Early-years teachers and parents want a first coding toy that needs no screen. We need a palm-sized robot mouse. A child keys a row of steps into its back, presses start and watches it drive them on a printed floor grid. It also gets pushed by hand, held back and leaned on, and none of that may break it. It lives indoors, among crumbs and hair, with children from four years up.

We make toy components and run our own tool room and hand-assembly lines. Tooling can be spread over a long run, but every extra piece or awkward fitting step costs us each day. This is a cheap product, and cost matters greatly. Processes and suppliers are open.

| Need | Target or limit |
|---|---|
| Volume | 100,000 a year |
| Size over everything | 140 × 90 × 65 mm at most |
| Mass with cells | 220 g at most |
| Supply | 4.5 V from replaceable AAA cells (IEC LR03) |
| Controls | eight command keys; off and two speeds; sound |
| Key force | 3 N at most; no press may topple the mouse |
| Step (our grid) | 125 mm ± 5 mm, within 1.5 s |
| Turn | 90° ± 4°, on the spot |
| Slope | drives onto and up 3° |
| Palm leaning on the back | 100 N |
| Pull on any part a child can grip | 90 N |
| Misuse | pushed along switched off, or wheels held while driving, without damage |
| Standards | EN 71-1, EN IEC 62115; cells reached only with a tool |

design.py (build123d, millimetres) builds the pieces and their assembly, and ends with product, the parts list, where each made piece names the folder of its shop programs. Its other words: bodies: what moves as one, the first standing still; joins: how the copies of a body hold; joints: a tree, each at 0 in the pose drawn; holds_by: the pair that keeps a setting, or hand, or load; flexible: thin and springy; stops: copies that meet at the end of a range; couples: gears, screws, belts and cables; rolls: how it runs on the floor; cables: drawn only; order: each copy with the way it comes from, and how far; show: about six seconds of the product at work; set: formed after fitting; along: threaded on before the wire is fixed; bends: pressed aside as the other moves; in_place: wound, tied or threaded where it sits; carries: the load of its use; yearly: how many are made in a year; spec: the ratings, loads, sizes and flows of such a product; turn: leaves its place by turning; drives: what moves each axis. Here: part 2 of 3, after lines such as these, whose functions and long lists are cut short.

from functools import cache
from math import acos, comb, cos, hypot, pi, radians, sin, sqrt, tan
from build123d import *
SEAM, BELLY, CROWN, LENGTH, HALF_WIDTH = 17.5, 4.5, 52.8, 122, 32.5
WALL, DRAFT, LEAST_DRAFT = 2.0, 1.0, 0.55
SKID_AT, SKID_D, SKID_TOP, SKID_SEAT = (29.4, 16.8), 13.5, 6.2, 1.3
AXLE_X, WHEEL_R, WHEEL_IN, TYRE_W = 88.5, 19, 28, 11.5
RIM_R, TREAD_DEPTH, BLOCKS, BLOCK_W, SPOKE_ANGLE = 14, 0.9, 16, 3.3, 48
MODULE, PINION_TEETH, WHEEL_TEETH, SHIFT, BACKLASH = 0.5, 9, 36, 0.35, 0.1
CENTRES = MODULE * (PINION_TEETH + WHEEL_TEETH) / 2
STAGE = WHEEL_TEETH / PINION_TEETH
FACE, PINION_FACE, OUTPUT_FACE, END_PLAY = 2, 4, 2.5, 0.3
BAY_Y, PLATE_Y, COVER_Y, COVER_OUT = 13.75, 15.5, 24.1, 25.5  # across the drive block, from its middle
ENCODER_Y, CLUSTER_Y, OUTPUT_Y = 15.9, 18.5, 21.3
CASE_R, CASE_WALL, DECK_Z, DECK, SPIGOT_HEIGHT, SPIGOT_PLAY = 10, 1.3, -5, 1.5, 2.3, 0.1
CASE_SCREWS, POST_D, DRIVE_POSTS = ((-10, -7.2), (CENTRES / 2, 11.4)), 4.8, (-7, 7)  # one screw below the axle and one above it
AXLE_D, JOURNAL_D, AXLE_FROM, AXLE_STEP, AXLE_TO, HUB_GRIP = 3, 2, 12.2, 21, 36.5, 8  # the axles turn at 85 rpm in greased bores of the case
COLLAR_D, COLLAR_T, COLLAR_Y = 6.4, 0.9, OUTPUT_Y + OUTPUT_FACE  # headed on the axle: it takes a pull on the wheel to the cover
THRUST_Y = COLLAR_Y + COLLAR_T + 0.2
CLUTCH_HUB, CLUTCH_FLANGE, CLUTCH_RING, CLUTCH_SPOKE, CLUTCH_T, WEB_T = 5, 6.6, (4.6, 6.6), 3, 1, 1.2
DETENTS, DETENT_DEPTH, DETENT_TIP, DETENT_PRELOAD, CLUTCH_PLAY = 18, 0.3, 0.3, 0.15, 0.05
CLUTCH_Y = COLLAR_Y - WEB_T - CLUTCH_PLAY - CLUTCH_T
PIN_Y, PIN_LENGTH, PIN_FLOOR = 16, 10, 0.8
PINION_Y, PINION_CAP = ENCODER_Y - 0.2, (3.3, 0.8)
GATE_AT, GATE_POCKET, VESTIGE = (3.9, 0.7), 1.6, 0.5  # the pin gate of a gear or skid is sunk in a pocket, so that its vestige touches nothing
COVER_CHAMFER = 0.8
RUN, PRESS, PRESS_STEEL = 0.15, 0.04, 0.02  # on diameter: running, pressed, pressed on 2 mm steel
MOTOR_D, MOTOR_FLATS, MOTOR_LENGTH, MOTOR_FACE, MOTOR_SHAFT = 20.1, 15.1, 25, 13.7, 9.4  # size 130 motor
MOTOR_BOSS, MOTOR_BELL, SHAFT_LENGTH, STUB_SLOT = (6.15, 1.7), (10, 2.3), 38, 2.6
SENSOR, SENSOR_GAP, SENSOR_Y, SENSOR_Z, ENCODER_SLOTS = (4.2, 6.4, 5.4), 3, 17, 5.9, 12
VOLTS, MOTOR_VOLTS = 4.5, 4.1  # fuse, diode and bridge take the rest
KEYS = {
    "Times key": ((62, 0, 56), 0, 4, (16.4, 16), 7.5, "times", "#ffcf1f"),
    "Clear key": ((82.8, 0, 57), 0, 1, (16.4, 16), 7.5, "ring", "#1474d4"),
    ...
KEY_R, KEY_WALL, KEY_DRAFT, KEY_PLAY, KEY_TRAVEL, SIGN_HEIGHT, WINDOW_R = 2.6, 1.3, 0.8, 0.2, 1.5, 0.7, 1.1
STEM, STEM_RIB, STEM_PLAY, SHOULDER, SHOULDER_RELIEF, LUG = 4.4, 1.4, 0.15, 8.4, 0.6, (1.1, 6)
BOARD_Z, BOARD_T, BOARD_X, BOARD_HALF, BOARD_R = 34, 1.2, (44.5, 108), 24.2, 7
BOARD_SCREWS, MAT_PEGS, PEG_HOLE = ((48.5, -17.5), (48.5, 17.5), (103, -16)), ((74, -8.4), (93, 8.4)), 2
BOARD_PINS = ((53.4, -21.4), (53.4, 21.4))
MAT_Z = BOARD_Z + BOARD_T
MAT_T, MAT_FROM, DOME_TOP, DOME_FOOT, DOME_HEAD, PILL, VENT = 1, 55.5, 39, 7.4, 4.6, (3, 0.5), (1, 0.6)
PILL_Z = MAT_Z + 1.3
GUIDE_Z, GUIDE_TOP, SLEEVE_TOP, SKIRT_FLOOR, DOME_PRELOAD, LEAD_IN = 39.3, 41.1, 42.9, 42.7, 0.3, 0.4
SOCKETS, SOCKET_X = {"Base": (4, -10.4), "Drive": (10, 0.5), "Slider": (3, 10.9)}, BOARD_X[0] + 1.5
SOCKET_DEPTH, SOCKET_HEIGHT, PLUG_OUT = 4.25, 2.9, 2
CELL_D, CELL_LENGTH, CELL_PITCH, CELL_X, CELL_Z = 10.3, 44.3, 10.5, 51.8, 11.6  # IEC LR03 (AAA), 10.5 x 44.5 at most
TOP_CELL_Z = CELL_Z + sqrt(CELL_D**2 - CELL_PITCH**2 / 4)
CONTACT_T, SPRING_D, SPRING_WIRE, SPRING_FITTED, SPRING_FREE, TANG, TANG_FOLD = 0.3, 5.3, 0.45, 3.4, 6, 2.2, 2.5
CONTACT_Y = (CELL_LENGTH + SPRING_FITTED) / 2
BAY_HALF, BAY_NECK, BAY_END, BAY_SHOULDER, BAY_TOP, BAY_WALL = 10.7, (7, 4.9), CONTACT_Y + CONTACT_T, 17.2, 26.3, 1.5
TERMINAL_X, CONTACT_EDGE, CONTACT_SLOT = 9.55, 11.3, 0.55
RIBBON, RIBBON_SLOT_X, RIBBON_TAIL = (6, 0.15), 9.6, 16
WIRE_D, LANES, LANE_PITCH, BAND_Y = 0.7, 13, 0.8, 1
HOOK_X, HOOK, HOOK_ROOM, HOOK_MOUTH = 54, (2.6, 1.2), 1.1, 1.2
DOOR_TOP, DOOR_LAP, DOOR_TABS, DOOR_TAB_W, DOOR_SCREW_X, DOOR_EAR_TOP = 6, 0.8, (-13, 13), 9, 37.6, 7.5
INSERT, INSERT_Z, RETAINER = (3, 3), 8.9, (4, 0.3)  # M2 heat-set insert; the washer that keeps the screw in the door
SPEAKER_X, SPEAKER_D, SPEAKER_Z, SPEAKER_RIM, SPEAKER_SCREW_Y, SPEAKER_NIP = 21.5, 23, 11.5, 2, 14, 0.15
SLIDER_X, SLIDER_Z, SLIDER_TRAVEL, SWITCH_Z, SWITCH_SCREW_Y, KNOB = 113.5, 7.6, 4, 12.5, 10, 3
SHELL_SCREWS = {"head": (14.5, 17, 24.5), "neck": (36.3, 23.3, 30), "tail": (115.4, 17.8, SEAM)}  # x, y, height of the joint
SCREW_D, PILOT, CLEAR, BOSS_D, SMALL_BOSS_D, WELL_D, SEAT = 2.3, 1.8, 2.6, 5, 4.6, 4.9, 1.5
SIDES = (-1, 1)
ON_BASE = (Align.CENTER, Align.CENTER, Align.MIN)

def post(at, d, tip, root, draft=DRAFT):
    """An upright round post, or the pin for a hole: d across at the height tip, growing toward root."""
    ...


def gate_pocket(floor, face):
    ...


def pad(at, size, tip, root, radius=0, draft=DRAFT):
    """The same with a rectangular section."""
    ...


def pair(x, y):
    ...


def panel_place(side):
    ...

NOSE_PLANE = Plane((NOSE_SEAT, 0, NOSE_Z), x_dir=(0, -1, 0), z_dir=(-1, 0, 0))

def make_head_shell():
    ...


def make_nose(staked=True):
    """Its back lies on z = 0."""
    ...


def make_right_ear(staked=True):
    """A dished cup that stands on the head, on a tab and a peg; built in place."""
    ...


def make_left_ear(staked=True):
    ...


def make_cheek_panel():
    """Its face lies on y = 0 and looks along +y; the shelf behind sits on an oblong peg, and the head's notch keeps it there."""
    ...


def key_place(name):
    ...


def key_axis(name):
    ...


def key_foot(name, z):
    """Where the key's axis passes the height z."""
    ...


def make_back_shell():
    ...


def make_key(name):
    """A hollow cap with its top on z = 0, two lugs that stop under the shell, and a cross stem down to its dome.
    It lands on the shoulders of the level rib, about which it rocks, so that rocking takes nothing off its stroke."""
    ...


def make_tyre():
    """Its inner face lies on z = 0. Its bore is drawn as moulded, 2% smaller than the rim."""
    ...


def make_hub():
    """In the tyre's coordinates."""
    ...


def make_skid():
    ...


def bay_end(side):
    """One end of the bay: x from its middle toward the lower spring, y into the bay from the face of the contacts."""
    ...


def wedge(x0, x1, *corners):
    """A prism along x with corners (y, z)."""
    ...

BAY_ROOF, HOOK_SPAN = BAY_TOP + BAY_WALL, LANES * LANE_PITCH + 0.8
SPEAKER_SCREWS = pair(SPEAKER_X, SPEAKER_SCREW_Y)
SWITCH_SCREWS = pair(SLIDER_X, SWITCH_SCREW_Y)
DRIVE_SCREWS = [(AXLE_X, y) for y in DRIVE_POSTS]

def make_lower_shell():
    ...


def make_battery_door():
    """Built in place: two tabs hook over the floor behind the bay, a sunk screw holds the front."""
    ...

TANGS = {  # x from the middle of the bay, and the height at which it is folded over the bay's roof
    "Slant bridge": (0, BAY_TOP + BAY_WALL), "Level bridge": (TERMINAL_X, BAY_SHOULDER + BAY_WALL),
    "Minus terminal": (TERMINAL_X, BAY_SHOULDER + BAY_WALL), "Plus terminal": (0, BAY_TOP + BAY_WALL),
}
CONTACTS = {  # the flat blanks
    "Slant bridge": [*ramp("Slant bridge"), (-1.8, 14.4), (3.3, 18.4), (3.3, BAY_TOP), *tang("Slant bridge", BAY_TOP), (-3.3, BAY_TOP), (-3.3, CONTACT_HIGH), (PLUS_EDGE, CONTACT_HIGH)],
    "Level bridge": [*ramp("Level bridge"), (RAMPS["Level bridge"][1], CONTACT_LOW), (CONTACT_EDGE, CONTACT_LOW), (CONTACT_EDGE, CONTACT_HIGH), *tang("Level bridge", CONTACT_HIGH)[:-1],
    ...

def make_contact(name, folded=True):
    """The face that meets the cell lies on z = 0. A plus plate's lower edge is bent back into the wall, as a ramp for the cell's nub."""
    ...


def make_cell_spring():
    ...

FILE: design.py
def make_slider():
    """Its plate lies on z = 0: a grip below, a square cup for the switch's knob above."""
    with BuildPart() as p:
        add(pad((0, 0), (5.6, KNOB + 2 * SLIDER_TRAVEL - 0.4), 1.1, 0, 0.5))
        add(pad((0, 0), (3, KNOB - 0.1), BELLY - SLIDER_Z, 0.1, 0.4, 0.9))
        add(pad((0, 0), (KNOB + 2.4, KNOB + 2.4), 3.4, 1, 0.5))
        add(pad((0, 0), (KNOB + 0.2, KNOB + 0.2), 1.1, 4), mode=Mode.SUBTRACT)
    return p.part


# ================================================================ key pad and board
DOMES = [tuple(key_foot(name, DOME_TOP))[:2] for name in KEYS]


def board_outline(inset=0.0, start=BOARD_X[0]):
    with BuildSketch() as s:
        with Locations(((start + BOARD_X[1]) / 2, 0)):
            RectangleRounded(BOARD_X[1] - start - 2 * inset, 2 * (BOARD_HALF - inset), BOARD_R - inset)
    return s.sketch


def make_board():
    with BuildPart() as p:
        with BuildSketch():
            add(board_outline())
            with Locations(*BOARD_SCREWS):
                Circle(CLEAR / 2, mode=Mode.SUBTRACT)
            with Locations(*MAT_PEGS, *BOARD_PINS):
                Circle(PEG_HOLE / 2, mode=Mode.SUBTRACT)
        extrude(amount=BOARD_T)
    return p.part


def make_key_mat():
    """Its sheet lies on z = 0. Each dome is a thin cone that buckles and brings its pill down on the board."""
    top, pill, foot, head = DOME_TOP + DOME_PRELOAD - MAT_Z, PILL_Z - MAT_Z + PILL[1] / 2, DOME_FOOT / 2, DOME_HEAD / 2
    with BuildPart() as dome:
        with BuildSketch(Plane.XZ):
            Polygon((foot, 0), (foot + 0.8, 0), (foot + 0.8, MAT_T), (foot + 0.35, MAT_T), (head + 0.05, top - 0.8), (head, top), (0, top), (0, pill + PILL[1] / 2),
                    (PILL[0] / 2, pill + PILL[1] / 2), (PILL[0] / 2, pill), (head - 0.25, pill), (head - 0.15, top - 1.35), (foot, 0.65), align=None)
        revolve()
    with BuildPart() as p:
        with BuildSketch():
            add(board_outline(0.3, MAT_FROM))
            with Locations(*DOMES):
                Circle(foot + 0.4, mode=Mode.SUBTRACT)
            with Locations(*BOARD_SCREWS):
                Circle(BOSS_D / 2 + 0.2, mode=Mode.SUBTRACT)
        extrude(amount=MAT_T)
        with Locations(*DOMES):
            add(dome.part)
        add([post(at, PEG_HOLE - 0.2, -BOARD_T - 0.4, 0.1) for at in MAT_PEGS])
        # air channels run out to the edge: one along the middle row, one sideways from each other dome
        with Locations((sum(BOARD_X) / 2, 0)):
            Box(BOARD_X[1] - BOARD_X[0], *VENT, mode=Mode.SUBTRACT)
        with Locations(*[(x, y + (7 if y > 0 else -7)) for x, y in DOMES if abs(y) > 1]):
            Box(VENT[0], 14, VENT[1], mode=Mode.SUBTRACT)
    return p.part


def make_contact_pill():
    with BuildPart() as p:
        Cylinder(PILL[0] / 2, PILL[1], align=ON_BASE)
    return p.part


def sleeve_section(name, z, grow=0.0, wall=None):
    """Round a stem at the height z. The outer side slants with the stem; the inner side is upright, so that the guide goes on from below, and bears on the stem's tip."""
    axis = key_axis(name)
    slope, way = hypot(axis.X, axis.Y) / axis.Z, Vector(axis.X, axis.Y, 0).normalized()
    grow += (z - DOME_TOP) * tan(radians(LEAST_DRAFT))
    inner = STEM / 2 / axis.Z + max(STEM_PLAY - (GUIDE_Z - DOME_TOP) * slope, 0.05) + grow
    outer = (STEM / 2 + STEM_PLAY) / axis.Z + (z - DOME_TOP) * slope + grow
    with BuildSketch(Plane(key_foot(name, DOME_TOP) + Vector(0, 0, z - DOME_TOP), x_dir=way, z_dir=(0, 0, 1))) as s:
        with Locations(((outer - inner) / 2, 0)):
            if wall:
                RectangleRounded(inner + outer + 2 * wall, SHOULDER, 1.6)
            else:
                Rectangle(inner + outer, STEM + 2 * (STEM_PLAY + grow))
    return s.sketch


def stem_sleeve(name):
    with BuildPart() as p:
        extrude(sleeve_section(name, SLEEVE_TOP, wall=1.1), GUIDE_TOP - SLEEVE_TOP - 0.1, taper=-DRAFT)
    return p.part


def stem_guide(name):
    """The hole through plate and sleeve, with a lead-in at its mouth."""
    with BuildPart() as p:
        loft([sleeve_section(name, DOME_TOP), sleeve_section(name, SLEEVE_TOP - 2 * LEAD_IN), sleeve_section(name, SLEEVE_TOP + 0.05, LEAD_IN)], ruled=True)
    return p.part


def make_key_guide():
    """Built in place: a tray, open side down, whose rim and ribs hold the mat and whose sleeves guide the stems.
    Three cups centre it on the back shell's bosses, and two pins centre the board on it."""
    rim = MAT_Z + MAT_T
    with BuildPart() as p:
        extrude(Plane.XY.offset(rim) * board_outline(), GUIDE_TOP - rim, taper=DRAFT)
        extrude(Plane.XY.offset(rim) * board_outline(1.3), GUIDE_Z - rim, taper=DRAFT, mode=Mode.SUBTRACT)
        add([pad((x, 0), (1.2, 2 * BOARD_HALF - 2), rim, GUIDE_Z + 0.1) for x in (MAT_FROM + 1, 74, 93)])
        add([pad(at, (BOARD_X[1] - MAT_FROM - 2, 1.2), rim, GUIDE_Z + 0.1) for at in pair((MAT_FROM + BOARD_X[1]) / 2, 8.4)])
        add([post(at, BOSS_D, MAT_Z, GUIDE_Z + 0.1) for at in BOARD_SCREWS])
        add([pad((x - BOSS_D / 2 + 0.3, y), (2.6, 3.6), rim, GUIDE_Z + 0.1) for x, y in BOARD_SCREWS[:2]])
        add([post(at, PEG_HOLE + 1.4, MAT_Z, GUIDE_Z + 0.1) for at in BOARD_PINS])
        add([post(at, PEG_HOLE - 0.15, BOARD_Z - 0.4, MAT_Z + 0.1, LEAST_DRAFT) for at in BOARD_PINS])
        add([post(at, 1, BOARD_Z - 1.4, BOARD_Z - 0.4, 20) for at in BOARD_PINS])
        add([stem_sleeve(name) for name in KEYS])
        add([post(at, BOSS_D + 2.4, SLEEVE_TOP, GUIDE_TOP - 0.1) for at in BOARD_SCREWS])
        add([post(at, BOSS_D + 0.15, GUIDE_TOP, SLEEVE_TOP + 0.1) for at in BOARD_SCREWS], mode=Mode.SUBTRACT)
        add([post(at, BOSS_D, SLEEVE_TOP - 2 * LEAD_IN, SLEEVE_TOP + 0.1, 30) for at in BOARD_SCREWS], mode=Mode.SUBTRACT)
        add([post(at, CLEAR, GUIDE_TOP + 0.1, MAT_Z - 0.1, 0.6) for at in BOARD_SCREWS], mode=Mode.SUBTRACT)
        add([stem_guide(name) for name in KEYS], mode=Mode.SUBTRACT)
    return p.part


# ================================================================ drive block
# Built about the middle of the axle, for the right side; the left side is the same, turned half round about z.
# The motor's pinion drives the encoder gear, which spins on the axle's journal; that drives the cluster on its pin; that drives the output gear,
# which turns the axle through the slip clutch.
def gear_outline(teeth):
    """Involute teeth of 20 degrees, one of them on +x."""
    pinion = teeth == PINION_TEETH
    shift, pitch, angle = SHIFT if pinion else -SHIFT, MODULE * teeth / 2, radians(20)
    base, root, tip = pitch * cos(angle), pitch + MODULE * (shift - 1.25), pitch + MODULE * (shift + (0.9 if pinion else 1))
    thick = MODULE * (pi / 2 + 2 * shift * tan(angle)) - BACKLASH * (0.3 if pinion else 0.7)

    def spot(r, middle, way):
        pressure = acos(min(base / r, 1))
        turn = middle + way * (thick / (2 * pitch) + tan(angle) - angle - tan(pressure) + pressure)
        return r * cos(turn), r * sin(turn)

    start = max(base, root)
    radii = (start, start + 0.45 * (tip - start), tip)
    with BuildSketch() as s:
        with BuildLine():
            for k in range(teeth):
                here, ahead = 2 * pi * k / teeth, 2 * pi * (k + 1) / teeth
                for way in SIDES:
                    ThreePointArc(*[spot(r, here, way) for r in radii])
                Line(spot(tip, here, -1), spot(tip, here, 1))
                gap = [spot(root, here, 1), spot(root, ahead, -1)]
                Polyline(*([spot(start, here, 1), *gap, spot(start, ahead, -1)] if root < base else gap))
        make_face()
    return s.sketch


def make_pinion():
    """Its bore is blind: pressed home on the shaft's end, it stands clear of the motor."""
    depth = MOTOR_FACE + MOTOR_SHAFT - PINION_Y
    with BuildPart() as p:
        extrude(gear_outline(PINION_TEETH), PINION_FACE)
        add(post((0, 0), PINION_CAP[0], depth + PINION_CAP[1], PINION_FACE, LEAST_DRAFT))
        Cylinder(1 - PRESS_STEEL / 2, depth, align=ON_BASE, mode=Mode.SUBTRACT)
        Cone(1.2, 0.9, 0.3, align=ON_BASE, mode=Mode.SUBTRACT)
    return p.part


def cluster(length, slots):
    """A wheel on z = 0 with its pinion above it and a thrust collar below."""
    with BuildPart() as p:
        extrude(gear_outline(WHEEL_TEETH), FACE)
        add(gate_pocket(VESTIGE, 0), mode=Mode.SUBTRACT)
        extrude(Rot(0, 0, 180) * gear_outline(PINION_TEETH), length)
        Cylinder(2.4, 0.3, align=(Align.CENTER, Align.CENTER, Align.MAX))
        Cylinder((JOURNAL_D + RUN) / 2, 20, mode=Mode.SUBTRACT)
        if slots:
            with PolarLocations(SENSOR_Z + 0.6, slots):
                Box(1.8, 1.7, 10, mode=Mode.SUBTRACT)
        else:
            with BuildSketch(Plane.XY.offset(FACE)):
                Circle(7.2)
                Circle(3.6, mode=Mode.SUBTRACT)
            extrude(amount=-0.7, mode=Mode.SUBTRACT)
    return p.part


def make_encoder_gear():
    return cluster(AXLE_STEP - END_PLAY - ENCODER_Y, ENCODER_SLOTS)


def make_cluster_gear():
    return cluster(COVER_Y - END_PLAY - CLUSTER_Y, 0)


def detent(base, tip, width, start, end):
    """A ridge along x with flanks of 45 degrees, from the height base to its tip of that width."""
    foot = width / 2 + tip - base
    return wedge(start, end, (-foot, base), (foot, base), (width / 2, tip), (-width / 2, tip))


def make_output_gear():
    """A cup over the clutch. It is free on the clutch's hub, and the grooves in its web take the clutch's two noses."""
    web, room = OUTPUT_FACE - WEB_T, CLUTCH_RING[1] + 0.25
    with BuildPart() as p:
        extrude(gear_outline(WHEEL_TEETH), OUTPUT_FACE)
        Cylinder(room, web, align=ON_BASE, mode=Mode.SUBTRACT)
        add(gate_pocket(OUTPUT_FACE - VESTIGE, OUTPUT_FACE), mode=Mode.SUBTRACT)
        Cylinder(CLUTCH_HUB / 2 + CLUTCH_PLAY, 20, mode=Mode.SUBTRACT)
        with Locations((0, 0, web)):
            Cone(CLUTCH_HUB / 2 + 0.35, CLUTCH_HUB / 2, 0.35, align=ON_BASE, mode=Mode.SUBTRACT)
        with PolarLocations(0, DETENTS):
            add(detent(web - 0.1, web + DETENT_DEPTH + 0.1, DETENT_TIP - 0.2, CLUTCH_RING[0], room - 0.1), mode=Mode.SUBTRACT)
    return p.part


def make_clutch():
    """A hub pressed on the axle up to its collar, and a flat spring ring on two spokes, whose back lies on z = 0. Its noses are drawn as moulded, before the gear presses them back."""
    inner, outer = CLUTCH_RING
    low, high = AXLE_STEP - CLUTCH_Y, COLLAR_Y - CLUTCH_Y
    nose = CLUTCH_T + CLUTCH_PLAY + DETENT_DEPTH + DETENT_PRELOAD
    with BuildPart() as p:
        with BuildSketch():
            Circle(outer)
            Circle(inner, mode=Mode.SUBTRACT)
            Rectangle(CLUTCH_SPOKE, inner + outer)
            Circle(CLUTCH_FLANGE / 2)
            fillet([v for v in vertices() if abs(abs(v.X) - CLUTCH_SPOKE / 2) < 0.01], 0.5)
        extrude(amount=CLUTCH_T)
        with Locations((0, 0, low)):
            Cylinder(CLUTCH_HUB / 2, high - low, align=ON_BASE)
        with PolarLocations(0, 2):
            add(detent(CLUTCH_T - 0.1, nose, DETENT_TIP, inner + 0.2, outer - 0.1))
        Cylinder((AXLE_D - PRESS) / 2, 20, mode=Mode.SUBTRACT)
        with Locations((0, 0, high - 0.3)):
            Cone(AXLE_D / 2 - 0.05, AXLE_D / 2 + 0.25, 0.3, align=ON_BASE, mode=Mode.SUBTRACT)
    return p.part


def axle_profile():
    """Radius and height, from the end of the journal."""
    r, j, c, step, top = AXLE_D / 2, JOURNAL_D / 2, COLLAR_D / 2, AXLE_STEP - AXLE_FROM, AXLE_TO - AXLE_FROM
    low, high = COLLAR_Y - AXLE_FROM, COLLAR_Y + COLLAR_T - AXLE_FROM
    collar = [(r, low - 0.2), (r + 0.2, low), (c - 0.2, low), (c, low + 0.2), (c, high - 0.2), (c - 0.2, high), (r + 0.2, high), (r, high + 0.2)]
    return [(0, 0), (j - 0.2, 0), (j, 0.3), (j, step - 0.2), (r, step + 0.4), *collar, (r, top - 0.4), (r - 0.3, top), (0, top)]


def make_half_axle():
    """Knurled under the clutch and the hub, with a collar between them."""
    with BuildPart() as p:
        with BuildSketch(Plane.XZ):
            Polygon(*axle_profile(), align=None)
        revolve()
    return p.part


def across(y):
    """A sketch plane at y whose normal is +y; its second axis points down."""
    return Plane((0, y, 0), x_dir=(1, 0, 0), z_dir=(0, 1, 0))


def cross_post(at, d, tip, root, draft=0.6):
    x, z = at
    return Solid.make_cone(d / 2, d / 2 + abs(root - tip) * tan(radians(draft)), abs(root - tip), Plane((x, tip, z), z_dir=(0, root - tip, 0)))


def stub_slot(grow=0.0):
    """Down this slot in a side plate slides the shaft's end that stands out of the other motor."""
    return pad((CENTRES, BAY_Y + 1), (STUB_SLOT + 2 * grow, 3), -STUB_SLOT / 2 - grow, CASE_R + CASE_WALL + 1, draft=LEAST_DRAFT)


def cover_spigot():
    """It centres the cover and takes the wheel's load off the screw posts; a web in it ties the side plate together behind the slot."""
    root, post_x = across(PIN_Y - PIN_FLOOR), CASE_SCREWS[1][0]
    with BuildPart() as p:
        with BuildSketch(root):
            SlotCenterToCenter(2 * CENTRES, 2 * CASE_R - SPIGOT_PLAY)
        extrude(amount=SPIGOT_HEIGHT, taper=DRAFT)
        chamfer(p.edges().group_by(Axis.Y)[-1], LEAD_IN)
        with BuildSketch(root):
            SlotCenterToCenter(2 * CENTRES, 2 * (CASE_R - CASE_WALL))
        extrude(amount=SPIGOT_HEIGHT, taper=-DRAFT, mode=Mode.SUBTRACT)
        with BuildSketch(root):
            with Locations((CENTRES + STUB_SLOT, 0)):
                Rectangle(CENTRES + STUB_SLOT - post_x + 1, CASE_R - 0.8, align=Align.MAX)
        extrude(amount=SPIGOT_HEIGHT, taper=DRAFT)
        # it is open at the encoder gear, the sensor and the motor's boss
        for size, align in (((2 * post_x - 1, 3 * CASE_R), Align.CENTER), ((CENTRES + MOTOR_BOSS[0] / 2 + 0.5, 2 * CASE_R), Align.MAX)):
            with BuildSketch(root):
                Rectangle(*size, align=align)
            extrude(amount=SPIGOT_HEIGHT, taper=-DRAFT, mode=Mode.SUBTRACT)
    return p.part


def make_gear_frame():
    """A tray for the two motors between two side plates, with a tunnel that stands on the posts of the base."""
    top, reach = CASE_R + CASE_WALL, CENTRES + CASE_R + CASE_WALL
    pocket, seat, bed = MOTOR_FLATS + 0.15, MOTOR_BOSS[0] / 2 + 0.05, -MOTOR_D / 2
    with BuildPart() as plate:
        with BuildSketch(Plane.XZ.offset(-PLATE_Y)):
            Polygon((-reach - 0.3, -top), (reach + 0.3, -top), (reach, top), (-reach, top), align=None)
            fillet(vertices().group_by(Axis.Y)[-1], top - 1)
            with Locations(CASE_SCREWS[1]):
                Circle(POST_D / 2 + 0.1)
            with Locations((CASE_SCREWS[1][0], top + 2)):
                Rectangle(3.2, 2 * (BOARD_Z - 0.05 - WHEEL_R - top - 2))  # a finger under the board takes the push on the keys
        extrude(amount=PLATE_Y - BAY_Y + 0.5)
        add(pad((0, 0), (60, 2 * BAY_Y), -top, 2 * top, draft=LEAST_DRAFT), mode=Mode.SUBTRACT)
        add(pad((0, BAY_Y - 0.1), (2 * CENTRES - pocket + 1, 2.4), top, DECK_Z, draft=0.6))
        add([cross_post(at, POST_D, COVER_Y, PLATE_Y - 0.5) for at in CASE_SCREWS])
        add(stub_slot(), mode=Mode.SUBTRACT)
        # a boss carries the gear pin, which is pressed to its floor, and keeps the cluster in its plane
        boss = cross_post((CENTRES, 0), 6, CLUSTER_Y - 0.4, PIN_Y - PIN_FLOOR) + cover_spigot()
        add(boss - cross_post((0, 0), 2 * (MODULE * WHEEL_TEETH / 2 + 0.6), PLATE_Y, COVER_Y, LEAST_DRAFT))
        add([cross_post(at, PILOT, PLATE_Y + 0.3, COVER_Y + 0.1, 0.2) for at in CASE_SCREWS], mode=Mode.SUBTRACT)
        add(cross_post((CENTRES, 0), 2 - PRESS_STEEL, PIN_Y, COVER_Y, 0.002), mode=Mode.SUBTRACT)
        add(cross_post((CENTRES, 0), 1.9, CLUSTER_Y - 0.8, CLUSTER_Y - 0.3, 30), mode=Mode.SUBTRACT)
        # the journal comes right through, so that an anvil between the two axles takes the force when the hubs are pressed on
        add(cross_post((0, 0), JOURNAL_D + RUN, AXLE_FROM - 0.2, PLATE_Y + 0.1, 0.1), mode=Mode.SUBTRACT)
        add(pad((0, PLATE_Y), (SENSOR[0] + 0.2, 2 * (PLATE_Y - SENSOR_Y + SENSOR[1] / 2) + 0.2), SENSOR_Z, top + 1, draft=0.5), mode=Mode.SUBTRACT)
        with BuildSketch(Plane.XZ.offset(-PLATE_Y - 0.1)):
            with Locations((-CENTRES, 0)):
                Circle(seat)
                Polygon((-seat, 0), (seat, 0), (seat + 0.15, top + 1), (-seat - 0.15, top + 1), align=None)
        extrude(amount=3, mode=Mode.SUBTRACT)
    with BuildPart() as p:
        add(pad((0, 0), (2 * (CENTRES + pocket / 2 + 1.4), 2 * BAY_Y + 1), 3, -top, draft=0.6))
        add(pad((0, 0), (2 * CENTRES, 2 * BAY_Y + 2), DECK_Z + DECK, 4, draft=0), mode=Mode.SUBTRACT)
        add([pad((u * CENTRES, 0), (pocket, 2 * PLATE_Y), bed, top, draft=LEAST_DRAFT) for u in SIDES], mode=Mode.SUBTRACT)
        add([Rot(0, 0, turn) * plate.part for turn in (0, 180)])
        add([pad((u * CENTRES, 0), (pocket, 2 * (BAY_Y + (top + bed) * tan(radians(LEAST_DRAFT)))), bed, top + 5, draft=LEAST_DRAFT) for u in SIDES], mode=Mode.SUBTRACT)
        add(pad((0, 0), (SMALL_BOSS_D + 0.3, 2 * BAY_Y - 2), DECK_Z, -top - 1, draft=0.6), mode=Mode.SUBTRACT)
        add([post((0, y), CLEAR, DECK_Z + DECK + 0.1, DECK_Z - 0.1) for y in DRIVE_POSTS], mode=Mode.SUBTRACT)
    return p.part


def make_gear_cover():
    """A cup over the gears, with the outer bearing, a seat for the axle's collar, a hood over the sensor and a finger that holds the motor down."""
    top, depth = CASE_R + CASE_WALL, COVER_OUT - PLATE_Y
    with BuildPart() as p:
        with BuildSketch(across(PLATE_Y)):
            SlotCenterToCenter(2 * CENTRES, 2 * top)
        extrude(amount=depth, taper=0.6)
        chamfer(p.edges().group_by(Axis.Y)[-1], COVER_CHAMFER)  # clears the shells where they close in toward the tail
        with BuildSketch(across(PLATE_Y)):
            with Locations((1, -top)):
                RectangleRounded(SENSOR[0] + 4.6, 2.8, 0.6)
        extrude(amount=depth, taper=0.6)
        with BuildSketch(across(PLATE_Y)):
            SlotCenterToCenter(2 * CENTRES, 2 * CASE_R)
        extrude(amount=COVER_Y - PLATE_Y, taper=0.6, mode=Mode.SUBTRACT)
        with BuildSketch(across(PLATE_Y)):
            with Locations((0, -CASE_R)):
                Rectangle(SENSOR[0] + 0.3, 2 * (SENSOR_Z + SENSOR[2] + 0.15 - CASE_R))
        extrude(amount=SENSOR_Y + SENSOR[1] / 2 + 0.1 - PLATE_Y, taper=0.6, mode=Mode.SUBTRACT)
        with BuildSketch(across(PLATE_Y)):
            with Locations((-CENTRES, -top)):
                Rectangle(5.8, top - MOTOR_D / 2, align=(Align.CENTER, Align.MIN))
        extrude(amount=-8, taper=0.6)
        add(cross_post(CASE_SCREWS[1], POST_D + 0.3, COVER_OUT, COVER_Y))
        add(cross_post(CASE_SCREWS[1], POST_D + 0.2, COVER_Y, PLATE_Y - 0.1), mode=Mode.SUBTRACT)
        add(cross_post((0, 0), AXLE_D + 3, WHEEL_IN - 0.1, COVER_OUT - 0.1))
        add(cross_post((0, 0), COLLAR_D + 3.4, THRUST_Y + 1.6, COVER_OUT - 0.1))
        add(cross_post((CENTRES, 0), 4.6, PIN_Y + PIN_LENGTH + 1.3, COVER_OUT - 0.1))
        add(cross_post((0, 0), AXLE_D + RUN, WHEEL_IN, COVER_Y - 0.1, 0.3), mode=Mode.SUBTRACT)
        add(cross_post((0, 0), COLLAR_D + 0.5, THRUST_Y, COVER_Y - 0.1), mode=Mode.SUBTRACT)
        add(cross_post((CENTRES, 0), 2.08, PIN_Y + PIN_LENGTH + 0.3, COVER_Y - 0.1, 0.1), mode=Mode.SUBTRACT)  # bears the pin's outer end
        add(cross_post((CENTRES, 0), 2, COVER_Y + 0.4, COVER_Y - 0.1, 40), mode=Mode.SUBTRACT)
        add(cross_post((-CENTRES, 0), PINION_CAP[0], COVER_Y + VESTIGE, COVER_Y - 0.1, 20), mode=Mode.SUBTRACT)  # room for the vestige on the pinion's end
        with Locations(across(THRUST_Y).location):
            Cone(AXLE_D / 2 + 0.4, AXLE_D / 2, 0.4, align=ON_BASE, mode=Mode.SUBTRACT)
        add([cross_post(at, CLEAR, COVER_OUT + 0.1, COVER_Y - 0.1) for at in CASE_SCREWS], mode=Mode.SUBTRACT)
    return p.part


# ================================================================ bought parts
MOTOR_TAGS = [(u * 3, -MOTOR_D / 2 - 1, 1.5 - MOTOR_LENGTH) for u in SIDES]


def make_motor():
    """Size 130: front face on z = 0, flats across x, solder tags toward -y."""
    with BuildPart() as p:
        with BuildSketch():
            Circle(MOTOR_D / 2)
            Rectangle(MOTOR_FLATS, MOTOR_D, mode=Mode.INTERSECT)
        extrude(amount=-MOTOR_LENGTH)
        fillet(p.edges().group_by(Axis.Z)[-1], 0.6)
        Cylinder(MOTOR_BOSS[0] / 2, MOTOR_BOSS[1], align=ON_BASE)
        with Locations((0, 0, -MOTOR_LENGTH - MOTOR_BELL[1])):
            Cylinder(MOTOR_BELL[0] / 2, MOTOR_BELL[1], align=ON_BASE)
        with Locations(*[(x, y + 1, z) for x, y, z in MOTOR_TAGS]):
            Box(1.6, 2, 0.4)
        with Locations((0, 0, MOTOR_SHAFT - SHAFT_LENGTH - 0.05)):
            Cylinder(1.03, SHAFT_LENGTH, align=ON_BASE, mode=Mode.SUBTRACT)
    return p.part


def make_motor_shaft():
    with BuildPart() as p:
        with Locations((0, 0, MOTOR_SHAFT - SHAFT_LENGTH)):
            Cylinder(1, SHAFT_LENGTH, align=ON_BASE)
        chamfer(p.edges().sort_by(Axis.Z)[-1], 0.2)
    return p.part


def make_gear_pin():
    with BuildPart() as p:
        Cylinder(1, PIN_LENGTH, align=ON_BASE)
        chamfer(p.edges().filter_by(GeomType.CIRCLE), 0.2)
    return p.part


def make_wheel_sensor():
    """The tips of its fork lie on z = 0."""
    with BuildPart() as p:
        Box(*SENSOR, align=ON_BASE)
        Box(SENSOR[0], SENSOR_GAP, SENSOR[2] - 1.3, align=ON_BASE, mode=Mode.SUBTRACT)
    return p.part


def make_cell():
    with BuildPart() as p:
        Cylinder(CELL_D / 2, CELL_LENGTH - 1.2, align=ON_BASE)
        chamfer(p.edges().filter_by(GeomType.CIRCLE), 0.4)
        Cylinder(1.85, CELL_LENGTH, align=ON_BASE)
    return p.part

def make_ribbon():
    """Built with x from the bay's middle: glued to the bay's back wall, it comes in through a slot, passes over the deep cell and under the front one, and ends under the rear one. A pull on its tail lifts the first two out."""
    off = RIBBON[1] / 2 + 0.02
    ledge, wall = BAY_SHOULDER + BAY_WALL + off, BAY_HALF + BAY_WALL + off
    neck = [(BAY_NECK[0] - off, BAY_SHOULDER - off), (BAY_NECK[1] - off, BAY_TOP - off)]
    with BuildPart() as p:
        with BuildSketch(Plane.XZ):
            with BuildLine():
                Polyline((wall + (ledge - 10) * tan(radians(0.6)), 10), (wall, ledge), (RIBBON_SLOT_X, ledge), (RIBBON_SLOT_X, BAY_SHOULDER - off), *neck, *[(-x, z) for x, z in neck[::-1]],
                         (off - BAY_HALF, BAY_SHOULDER - off), (off - BAY_HALF, DOOR_TOP + off), (RIBBON_TAIL - BAY_HALF, DOOR_TOP + off))
                offset(amount=RIBBON[1] / 2, side=Side.BOTH, kind=Kind.INTERSECTION)
            make_face()
        extrude(amount=RIBBON[0] / 2, both=True)
    return p.part


def make_speaker():
    """Its cone looks down from z = 0."""
    r = SPEAKER_D / 2
    with BuildPart() as p:
        with BuildSketch(Plane.XZ):
            Polygon((0, 1), (3.5, 1.4), (r - 1.6, 0.3), (r - 1.6, 0), (r, 0), (r, SPEAKER_RIM), (r - 1.6, SPEAKER_RIM), (r - 2, 3), (6, 3), (6, 5.5), (0, 5.5), align=None)
        revolve()
    return p.part


SWITCH_PINS = [(0, y, 7.5) for y in (-4.5, -1.5, 1.5, 4.5)]


def make_slide_switch():
    """Its flange lies on z = 0."""
    with BuildPart() as p:
        Box(5.6, 2 * SWITCH_SCREW_Y + 4.6, 0.5, align=ON_BASE)
        Box(5.6, 14, 5.5, align=ON_BASE)
        with Locations(*pair(0, SWITCH_SCREW_Y)):
            Cylinder(CLEAR / 2, 2, mode=Mode.SUBTRACT)
        Box(KNOB + 0.1, KNOB + SLIDER_TRAVEL, 2, mode=Mode.SUBTRACT)
        with Locations((0, 0, 0.5)):
            Box(4.5, 5 + SLIDER_TRAVEL + 0.2, 2.1, align=ON_BASE, mode=Mode.SUBTRACT)
        with Locations(*[(x, y, z - 1) for x, y, z in SWITCH_PINS]):
            Box(1.4, 0.4, 2)
    return p.part


def make_switch_knob():
    with BuildPart() as p:
        with Locations((0, 0, SLIDER_Z + 1.2 - SWITCH_Z)):
            Box(KNOB, KNOB, 5, align=ON_BASE)
        with Locations((0, 0, 0.55)):
            Box(4.4, 5, 2, align=ON_BASE)
    return p.part


def make_socket(ways):
    """JST SH, side entry: it hangs from z = 0 with its mouth on x = 0."""
    with BuildPart() as p:
        Box(SOCKET_DEPTH, ways + 2, SOCKET_HEIGHT, align=(Align.MAX, Align.CENTER, Align.MAX))
        with Locations((0, 0, -SOCKET_HEIGHT / 2)):
            Box(6, ways + 0.8, 1.9, mode=Mode.SUBTRACT)
        with Locations((0, 0, -0.5)):
            Box(6, 0.6, 0.5, mode=Mode.SUBTRACT)
    return p.part


def make_plug(ways):
    with BuildPart() as p:
        with Locations((0, 0, -SOCKET_HEIGHT / 2)):
            Box(3, ways + 0.82, 1.92, align=(Align.MAX, Align.CENTER, Align.CENTER))
            Box(PLUG_OUT, ways + 2, 2.6, align=(Align.MIN, Align.CENTER, Align.CENTER))
        with Locations((-1.5, 0, -0.5)):
            Box(3, 0.5, 0.4)  # key
    return p.part


@cache
def pan_screw(d, length, head, height, point, washer=0):
    with BuildPart() as p:
        with BuildSketch(Plane.XZ):
            collar = [(washer / 2, 0), (washer / 2, 0.5), (head / 2, 0.5)] if washer else [(head / 2, 0)]
            Polygon((0, -length), (point[0] / 2, -length), (d / 2, point[1] - length), (d / 2, 0), *collar, (head / 2, 0.55 * height), (0.33 * head, height), (0, height), align=None)
        revolve()
        for turn in (0, 90):
            with BuildSketch(Plane.XZ.rotated((0, 0, turn))):
                Polygon((-0.2, 0.3 * height), (0.2, 0.3 * height), (0.28 * head, height), (-0.28 * head, height), align=None)
            extrude(amount=0.25, both=True, mode=Mode.SUBTRACT)
    return p.part


def make_tapping_screw(length, washer=0):
    return pan_screw(SCREW_D, length, 4.4, 1.9, (0.5, 1.84), washer)


def make_door_screw():
    return pan_screw(2, 5, 4, 1.6, (1.5, 0.24))


def make_door_insert():
    with BuildPart() as p:
        with BuildSketch():
            Circle(INSERT[0] / 2)
            Circle(1, mode=Mode.SUBTRACT)
        extrude(amount=-INSERT[1])
    return p.part


def make_screw_retainer():
    """Its bore is drawn as opened by the thread."""
    with BuildPart() as p:
        with BuildSketch():
            Circle(RETAINER[0] / 2)
            Circle(1 - PRESS_STEEL / 2, mode=Mode.SUBTRACT)
        extrude(amount=RETAINER[1])
    return p.part


# ================================================================ places
DRIVE = Pos(AXLE_X, 0, WHEEL_R)
FLIP = Rot(180, 0, 0)
CELLS = [(CELL_X - CELL_PITCH / 2, CELL_Z, -1), (CELL_X, TOP_CELL_Z, -1), (CELL_X + CELL_PITCH / 2, CELL_Z, 1)]  # x, z, the way its plus points


def drive_side(side):
    return DRIVE * Rot(0, 0, 90 - 90 * side)


def on_axis(side, x, y, turn=0, z=0):
    """A place in one side's gear train, its z axis pointing outward."""
    return drive_side(side) * Pos(x, y, z) * Rot(-90, 0, 0) * Rot(0, 0, turn)


def sensor_place(side):
    return drive_side(side) * Pos(0, SENSOR_Y, SENSOR_Z)


def cell_place(x, z, way, start):
    return Pos(x, way * (start - CONTACT_Y), z) * Rot(-90 * way, 0, 0)


def contact_place(side):
    return bay_end(side) * Rot(90, 0, 0)


def socket_place(name):
    return Pos(SOCKET_X, SOCKETS[name][1], BOARD_Z) * Rot(0, 0, 180)


if __name__ == "__main__":
    assembly = Compound(children=[
        Location() * make_lower_shell(),  # Lower shell-1
        Location() * make_back_shell(),  # Back shell-1
        Location() * make_head_shell(),  # Head shell-1
        Location() * make_left_ear(),  # Left ear-1
        Location() * make_right_ear(),  # Right ear-1
        Location(NOSE_PLANE) * make_nose(),  # Nose-1
        *[panel_place(side) * make_cheek_panel() for side in SIDES],  # Cheek panel
        *[Pos(*at) * make_skid() for at in pair(*SKID_AT)],  # Skid
        *[on_axis(side, 0, WHEEL_IN) * make_tyre() for side in SIDES],  # Tyre
        *[on_axis(side, 0, WHEEL_IN, SPOKE_ANGLE) * make_hub() for side in SIDES],  # Hub
        key_place("Times key") * make_key("Times key"),  # Times key-1
        key_place("Clear key") * make_key("Clear key"),  # Clear key-1
        key_place("Sound key") * make_key("Sound key"),  # Sound key-1
        key_place("Plus key") * make_key("Plus key"),  # Plus key-1
        key_place("Equals key") * make_key("Equals key"),  # Equals key-1
        key_place("Reverse key") * make_key("Reverse key"),  # Reverse key-1
        key_place("Left key") * make_key("Left key"),  # Left key-1
        key_place("Right key") * make_key("Right key"),  # Right key-1
        Location() * make_key_guide(),  # Key guide-1
        Pos(0, 0, MAT_Z) * make_key_mat(),  # Key mat-1
        *[Pos(*at, PILL_Z) * make_contact_pill() for at in DOMES],  # Contact pill
        Pos(0, 0, BOARD_Z) * make_board(),  # Board-1
        socket_place("Base") * make_socket(SOCKETS["Base"][0]),  # Base socket-1
        socket_place("Base") * make_plug(SOCKETS["Base"][0]),  # Base plug-1
        socket_place("Drive") * make_socket(SOCKETS["Drive"][0]),  # Drive socket-1
        socket_place("Drive") * make_plug(SOCKETS["Drive"][0]),  # Drive plug-1
        socket_place("Slider") * make_socket(SOCKETS["Slider"][0]),  # Slider socket-1
        socket_place("Slider") * make_plug(SOCKETS["Slider"][0]),  # Slider plug-1
        DRIVE * make_gear_frame(),  # Gear frame-1
        *[drive_side(side) * make_gear_cover() for side in SIDES],  # Gear cover
        *[on_axis(side, -CENTRES, MOTOR_FACE) * make_motor() for side in SIDES],  # Motor
        *[on_axis(side, -CENTRES, MOTOR_FACE) * make_motor_shaft() for side in SIDES],  # Motor shaft
        *[on_axis(side, -CENTRES, PINION_Y, 180) * make_pinion() for side in SIDES],  # Pinion
        *[on_axis(side, 0, ENCODER_Y) * make_encoder_gear() for side in SIDES],  # Encoder gear
        *[on_axis(side, CENTRES, CLUSTER_Y) * make_cluster_gear() for side in SIDES],  # Cluster gear
        *[on_axis(side, 0, OUTPUT_Y, 180 / WHEEL_TEETH) * make_output_gear() for side in SIDES],  # Output gear
        *[on_axis(side, 0, CLUTCH_Y, 180 / WHEEL_TEETH) * make_clutch() for side in SIDES],  # Clutch
        *[on_axis(side, 0, AXLE_FROM) * make_half_axle() for side in SIDES],  # Half axle
        *[on_axis(side, CENTRES, PIN_Y) * make_gear_pin() for side in SIDES],  # Gear pin
        *[sensor_place(side) * make_wheel_sensor() for side in SIDES],  # Wheel sensor
        Location() * make_battery_door(),  # Battery door-1
        *[cell_place(*cell, SPRING_FITTED) * make_cell() for cell in CELLS],  # Cell
        *[cell_place(*cell, 0) * make_cell_spring() for cell in CELLS],  # Cell spring
        Pos(CELL_X, 0, 0) * make_ribbon(),  # Ribbon-1
        contact_place(1) * make_contact("Minus terminal"),  # Minus terminal-1
        contact_place(1) * make_contact("Slant bridge"),  # Slant bridge-1
        contact_place(-1) * make_contact("Level bridge"),  # Level bridge-1
        contact_place(-1) * make_contact("Plus terminal"),  # Plus terminal-1
        Pos(SPEAKER_X, 0, SPEAKER_Z) * make_speaker(),  # Speaker-1
        Pos(SLIDER_X, 0, SLIDER_Z) * make_slider(),  # Slider-1
        Pos(SLIDER_X, 0, SWITCH_Z) * make_slide_switch(),  # Slide switch-1
        Pos(SLIDER_X, 0, SWITCH_Z) * make_switch_knob(),  # Switch knob-1
        Pos(DOOR_SCREW_X, 0, DOOR_EAR_TOP - 1.2) * FLIP * make_door_screw(),  # Door screw-1
        Pos(DOOR_SCREW_X, 0, DOOR_EAR_TOP) * make_screw_retainer(),  # Screw retainer-1
        Pos(DOOR_SCREW_X, 0, INSERT_Z + INSERT[1]) * make_door_insert(),  # Door insert-1
        *[Pos(*at, z - SEAT) * FLIP * make_tapping_screw(8) for x, y, z in SHELL_SCREWS.values() for at in pair(x, y)],  # Shell screw
        *[on_axis(side, x, COVER_OUT, z=z) * make_tapping_screw(8) for side in SIDES for x, z in CASE_SCREWS],  # Case screw
        *[Pos(*at, WHEEL_R + DECK_Z + DECK) * make_tapping_screw(8) for at in DRIVE_SCREWS],  # Drive screw
        *[Pos(*at, BOARD_Z) * FLIP * make_tapping_screw(12) for at in BOARD_SCREWS],  # Board screw
        *[Pos(*at, SKID_TOP + SKID_SEAT) * make_tapping_screw(6) for at in pair(*SKID_AT)],  # Skid screw
        *[Pos(*at, SWITCH_Z + 0.5) * make_tapping_screw(6) for at in SWITCH_SCREWS],  # Switch screw
        *[Pos(*at, SPEAKER_Z + SPEAKER_RIM) * make_tapping_screw(6, 7) for at in SPEAKER_SCREWS],  # Speaker screw
    ])


# ================================================================ the product
def copies(name, count):
    return [f"{name}-{k + 1}" for k in range(count)]


def moulded(name, material, colour, **more):
    return {name: {"folder": name.lower().replace(" ", "_"), "material": material, "finish": f"{colour} plastic", **more}}


def step(names, way, travel):
    return {"put": names, "from": list(way), "travel": travel}


def point(place, *at):
    return tuple((place * Pos(*at)).position)


def lead(colour, *stations):
    """A 28 AWG wire through (point, direction) pairs."""
    return {"d": WIRE_D, "finish": f"{colour} plastic", "through": [["body", list(at), list(way)] for at, way in stations]}


def plug_pin(name, k):
    """Counted from the left."""
    return point(socket_place(name), PLUG_OUT, (SOCKETS[name][0] + 1) / 2 - k, -SOCKET_HEIGHT / 2)


UP, DOWN, AHEAD, ASTERN = (0, 0, 1), (0, 0, -1), (-1, 0, 0), (1, 0, 0)
GREY, ACETAL, MOTOR = "#b4b7b8", "acetal (POM)", "130 brushed DC motor 4.5 V 6000 rpm 0.6 mN m, stall 0.45 A, knurled shaft 2 x 38"
SWITCH = "slide switch 1P3T 1 A with flange"
TRAINS = ((1, "left", -1), (2, "right", 1))
SPRING_PLATES = ("Minus terminal-1", "Slant bridge-1", "Level bridge-1")
RATIO, SHARE = STAGE**3, MOTOR_VOLTS / VOLTS
STEP_MM, LOOP_X = 125, 24
SWING = Pos(CELL_X, CONTACT_Y - SPRING_FITTED, TOP_CELL_Z) * Rot(0, 20, 0)  # the deep cell's minus end, and the plane in which it swings


def head_loop(start, y, low):
    """From a plug forward into the head, down to the height low, and back at y."""
    return [(start, AHEAD), ((LOOP_X + 6, start[1], start[2] + 1), AHEAD), ((LOOP_X, (start[1] + y) / 2, (start[2] + low) / 2), DOWN), ((LOOP_X + 6, y, low), ASTERN)]


def band(name, k, lane):
    """Round its loop in the head, then side by side with the others under the hooks on the bay's roof."""
    y, z = BAND_Y + LANE_PITCH * (lane - (LANES + 1) / 2), BAY_ROOF + HOOK_ROOM / 2
    return y, [*head_loop(plug_pin(name, k), y, 24.5), ((SOCKET_X - 1.5, y, z), ASTERN), ((HOOK_X + 4, y, z), ASTERN)]


def motor_lead(colour, k, side, tag):
    x, y, z = point(on_axis(side, -CENTRES, MOTOR_FACE), *MOTOR_TAGS[tag])
    lane, stations = band("Drive", k, k)
    over = [((72, lane, 30.6), ASTERN)] if x > 79 else []
    return lead(colour, *stations, *over, ((x - 6, lane, 30.6), ASTERN), ((x, y, z), (0, -side, -0.1)))


def sensor_lead(colour, k, side, offset):
    x, y, z = point(sensor_place(side), side * offset, -SENSOR[1] / 2 + 0.6, SENSOR[2])
    lane, stations = band("Drive", k, k)
    return lead(colour, *stations, ((72, lane, 30.6), ASTERN), ((x - 5, lane, 30.8), ASTERN), ((x, side * 9.5, z + 1.4), (0, side, 0.1)), ((x, y, z + 0.1), (0, side, -0.9)))


def slider_lead(colour, k):
    """It runs over the drive's leads to the tail."""
    x, y, z = point(Pos(SLIDER_X, 0, SWITCH_Z), *SWITCH_PINS[k])
    lane, stations = band("Slider", k, SOCKETS["Drive"][0] + k)
    return lead(colour, *stations, ((72, lane, 32.3), ASTERN), ((105, lane, 32.3), ASTERN), ((x, y, z + 4), DOWN), ((x, y, z), DOWN))


def base_lead(colour, k, low, *end):
    start = plug_pin("Base", k)
    return lead(colour, *head_loop(start, start[1], low), *end)


MINUS_Z, PLUS_Z = (TANGS[name][1] + CONTACT_T + 0.3 for name in ("Minus terminal", "Plus terminal"))
# Supply: three AAA cells, 4.5 V, 1 A with both motors stalled -> base plug -> fuse F1 -> slider plug -> slider (off, slow, fast) -> diode D1 or D2 -> VM, 4.1 V.
# VM feeds the bridges and the speaker; D4 clamps it near 7 V when the mouse is pushed. U2 makes 3.3 V, 25 mA, from it for the controller U1 and the sensors.
# Motors (0.15 A running, 0.45 A stalled): bridges Q10 to Q15 (right) and Q20 to Q25 (left), by the drive plug, wires 1, 2 and 6, 7.
# Each leg's upper and lower gates have separate, interlocked lines. A bridge brakes at the end of a step, and then lets its motor coast.
# Wheel sensors (10 mA): lamp, signal and ground, by the drive plug, wires 3 to 5 (left) and 8 to 10 (right), to inputs of U1.
# Speaker (0.2 A): transistor Q1, by the base plug, wires 3 and 4. Keys: carbon pills on the board's pads, to inputs of U1.
# The slider breaks the positive lead and so stops the drives; D1 and D2 also block reversed cells.
# All leads lie forward out of the neck while the back goes on. They are then plugged in, and their loops lie in the head, which comes off first for service.
# A dab of hot melt relieves each soldered end
cables = [
    base_lead("red", 1, 25.5, ((SOCKET_X - 1.5, -13, PLUS_Z), (1, -0.2, 0)), ((CELL_X, 1.5 - CONTACT_Y, PLUS_Z), (0, -1, 0))),
    base_lead("black", 2, 23, ((38, -11.5, 20.4), (1, 0, -0.2)), ((CELL_X - TERMINAL_X, -7, MINUS_Z), (0, 1, 0)), ((CELL_X - TERMINAL_X, CONTACT_Y - 1.5, MINUS_Z), (0, 1, 0))),
    *[base_lead("white", k, 23, ((x, y - 3, 20), (0, 1, -0.4)), ((SPEAKER_X + 8, y, SPEAKER_Z + 3), (-0.6, 0, -1))) for k, x, y in ((3, 37, 2.5), (4, 34.5, -2.5))],
    motor_lead("red", 1, 1, 0), motor_lead("blue", 2, 1, 1), motor_lead("red", 6, -1, 0), motor_lead("blue", 7, -1, 1),
    sensor_lead("orange", 3, -1, -1.3), sensor_lead("yellow", 4, -1, 0), sensor_lead("black", 5, -1, 1.3),
    sensor_lead("black", 8, 1, 1.3), sensor_lead("green", 9, 1, 0), sensor_lead("orange", 10, 1, -1.3),
    slider_lead("red", 1), slider_lead("orange", 2), slider_lead("yellow", 3),
]

product = {
    "name": "Coding robot mouse",
    "yearly": 100000,
    "pieces": {
        **moulded("Lower shell", "ABS", GREY),
        **moulded("Back shell", "ABS", GREY),
        **moulded("Head shell", "ABS", GREY),
        **moulded("Left ear", "ABS", GREY, set=True),
        **moulded("Right ear", "ABS", GREY, set=True),
        **moulded("Nose", "ABS", "#ff9fb0", set=True),
        **moulded("Cheek panel", "ABS", GREY),
        **moulded("Skid", ACETAL, "#a6a8aa"),
        **moulded("Hub", "ABS", "#f2f2f6"),
        "Tyre": {"folder": "tyre", "material": "TPE", "finish": "#88898b plastic"},
        **{name: moulded(name, "ABS", key[6])[name] for name, key in KEYS.items()},
        **moulded("Key guide", "ABS", "#3a3a3c"),
        **moulded("Key mat", "silicone", "#d9dcdc"),
        **moulded("Gear frame", "ABS", "#232325"),
        **moulded("Gear cover", "ABS", "#232325"),
        **moulded("Pinion", ACETAL, "#f4f1e6"),
        **moulded("Encoder gear", "PA6", "#141414"),
        **moulded("Cluster gear", ACETAL, "#f4f1e6"),
        **moulded("Output gear", "PA6", "#ece6d2"),
        **moulded("Clutch", ACETAL, "#f4f1e6", flexible=True),
        **moulded("Battery door", "ABS", GREY),
        **moulded("Slider", "ABS", "#55585a"),
        "Half axle": {"folder": "half_axle", "material": "bolt steel 23MnB4", "finish": "nickel"},
        **{name: {"folder": name.lower().replace(" ", "_"), "material": "steel DC01", "finish": "nickel", "set": True} for name in CONTACTS},
        "Cell spring": {"folder": "cell_spring", "material": "spring steel", "finish": "nickel"},
        "Board": {"folder": "board", "material": "FR4", "finish": "green plastic"},
        "Motor": {"bought": MOTOR, "material": "steel", "finish": "zinc steel", "grams": 13},
        "Motor shaft": {"bought": MOTOR, "material": "steel", "finish": "steel", "grams": 1},
        "Wheel sensor": {"bought": "slotted optical switch, 3 mm gap, 5 V 10 mA, with leads", "material": "PC", "finish": "black plastic", "grams": 0.2},
        "Contact pill": {"bought": "conductive carbon rubber pill 3 x 0.5", "material": "silicone", "finish": "black rubber", "grams": 0.01},
        "Speaker": {"bought": "speaker 23 mm 8 ohm 0.25 W", "material": "steel", "finish": "#2f6b48 plastic", "grams": 3.5},
        "Slide switch": {"bought": SWITCH, "material": "steel", "finish": "nickel", "grams": 1.2},
        "Switch knob": {"bought": SWITCH, "material": ACETAL, "finish": "black plastic", "grams": 0.1},
        **{f"{name} {part}": {"bought": f"JST SH {ways}-way {part} 1 A", "material": "PA6", "finish": "#efe8d4 plastic", "grams": 0.03 * ways}
           for name, (ways, _) in SOCKETS.items() for part in ("socket", "plug")},
        "Cell": {"bought": "CELL AAA", "grams": 11.3},
        "Ribbon": {"bought": "woven polyester ribbon 6 mm, cut to 75", "material": "fabric", "finish": "red fabric", "grams": 0.06, "flexible": True},
        "Gear pin": {"bought": f"ISO2338 2x{PIN_LENGTH}"},
        "Door screw": {"bought": "ISO7045 M2x5"},
        "Door insert": {"bought": "INSERT M2x3"},
        "Screw retainer": {"bought": "nylon retaining washer for M2, 4 x 0.3", "material": "PA6", "finish": "white plastic", "grams": 0.01},
        **{f"{name} screw": {"bought": f"TAPPING {SCREW_D}x{length}"} for name, length in (("Shell", 8), ("Case", 8), ("Drive", 8), ("Board", 12), ("Skid", 6), ("Switch", 6))},
        "Speaker screw": {"bought": "washer-head tapping screw 2.3 x 6", "material": "steel", "finish": "zinc steel", "grams": 0.4,
                          "threads": [{"male": True, "d": SCREW_D, "pitch": -1, "from": [0, 0, 0], "to": [0, 0, -6]}]},
    },
    "bodies": {
        "body": ["Lower shell-1"],
        **{f"{name} wheel": [f"Half axle-{n}", f"Clutch-{n}", f"Output gear-{n}", f"Hub-{n}", f"Tyre-{n}"] for n, name, side in TRAINS},
        **{f"{name} cluster": [f"Cluster gear-{n}"] for n, name, side in TRAINS},
        **{f"{name} encoder": [f"Encoder gear-{n}"] for n, name, side in TRAINS},
        **{f"{name} rotor": [f"Motor shaft-{n}", f"Pinion-{n}"] for n, name, side in TRAINS},
        **{name.lower(): [f"{name}-1"] for name in KEYS},
        "slider": ["Slider-1", "Switch knob-1"],
    },
    "joins": [
        *[[f"{name}-1", "Head shell-1", "stake"] for name in ("Left ear", "Right ear", "Nose")],
        *[[f"{a}-{n}", f"{b}-{n}", "press"] for n in (1, 2) for a, b in (("Pinion", "Motor shaft"), ("Clutch", "Half axle"), ("Hub", "Half axle"))],
        # the output gear is shut in between clutch and collar, and turns with them until the clutch slips
        *[[f"Tyre-{n}", f"Hub-{n}", "press"] for n in (1, 2)],  # stretched over the rim, its bead in the groove
        *[[name, "Gear frame-1", "press"] for name in copies("Gear pin", 2)],  # the cover bears its other end
        *[[name, "Lower shell-1", "press"] for name in copies("Cheek panel", 2)],
        ["Door insert-1", "Lower shell-1", "press"],  # knurled, and melted into its hole
        ["Screw retainer-1", "Door screw-1", "press"],
        ["Ribbon-1", "Lower shell-1", "glue"],
        *[[f"{name}-1", "Lower shell-1", "stake"] for name in CONTACTS],  # the tang is folded over, not upset
        *[[spring, plate, "solder"] for spring, plate in zip(copies("Cell spring", 3), SPRING_PLATES)],
        *[["Key mat-1", name, "overmould"] for name in copies("Contact pill", 8)],
        *[[f"{name} socket-1", "Board-1", "solder"] for name in SOCKETS],
        *[[f"{name} plug-1", f"{name} socket-1", "press"] for name in SOCKETS],  # a friction lock that unplugs by hand
    ],
    "joints": [
        # the encoder gear spins on the half axle's journal, which turns with the wheel about the same axis
        *[{"name": f"{name} {part}", "type": "hinge", "on": "body", "moves": f"{name} {part}", "at": point(drive_side(side), x, y, 0), "axis": [0, -1, 0]}
          for n, name, side in TRAINS for part, x, y in (("wheel", 0, COVER_OUT), ("cluster", CENTRES, CLUSTER_Y), ("encoder", 0, ENCODER_Y), ("rotor", -CENTRES, MOTOR_FACE))],
        *[{"name": name.lower(), "type": "slide", "on": "body", "moves": name.lower(), "at": tuple(key_foot(name, GUIDE_TOP)), "axis": tuple(-key_axis(name)), "range": [0, KEY_TRAVEL],
           "holds_by": ["Key mat-1", f"{name}-1"]} for name in KEYS],
        # off at the left end, slow in the middle, fast at the right end; the switch's own detent holds each
        {"name": "power", "type": "slide", "on": "body", "moves": "slider", "at": [SLIDER_X, 0, SLIDER_Z], "axis": [0, 1, 0], "range": [-SLIDER_TRAVEL / 2, SLIDER_TRAVEL / 2],
         "holds_by": ["Slide switch-1", "Switch knob-1"]},
    ],
    "stops": [
        *[{"joint": name.lower(), "at": at, "between": [f"{name}-1", other]} for name in KEYS for at, other in ((0, "Back shell-1"), (KEY_TRAVEL, "Key guide-1"))],
        *[{"joint": "power", "at": side * SLIDER_TRAVEL / 2, "between": ["Switch knob-1", "Slide switch-1"]} for side in SIDES],
    ],
    "bends": [["Key mat-1", f"{name}-1"] for name in KEYS],
    "couples": [
        {"follows": f"{name} {follower}", "drive": f"{name} {driver}", "ratio": -STAGE, "between": [f"{a}-{n}", f"{b}-{n}"]}
        for n, name, side in TRAINS
        for follower, driver, a, b in (("cluster", "wheel", "Cluster gear", "Output gear"), ("encoder", "cluster", "Encoder gear", "Cluster gear"), ("rotor", "encoder", "Pinion", "Encoder gear"))
    ],
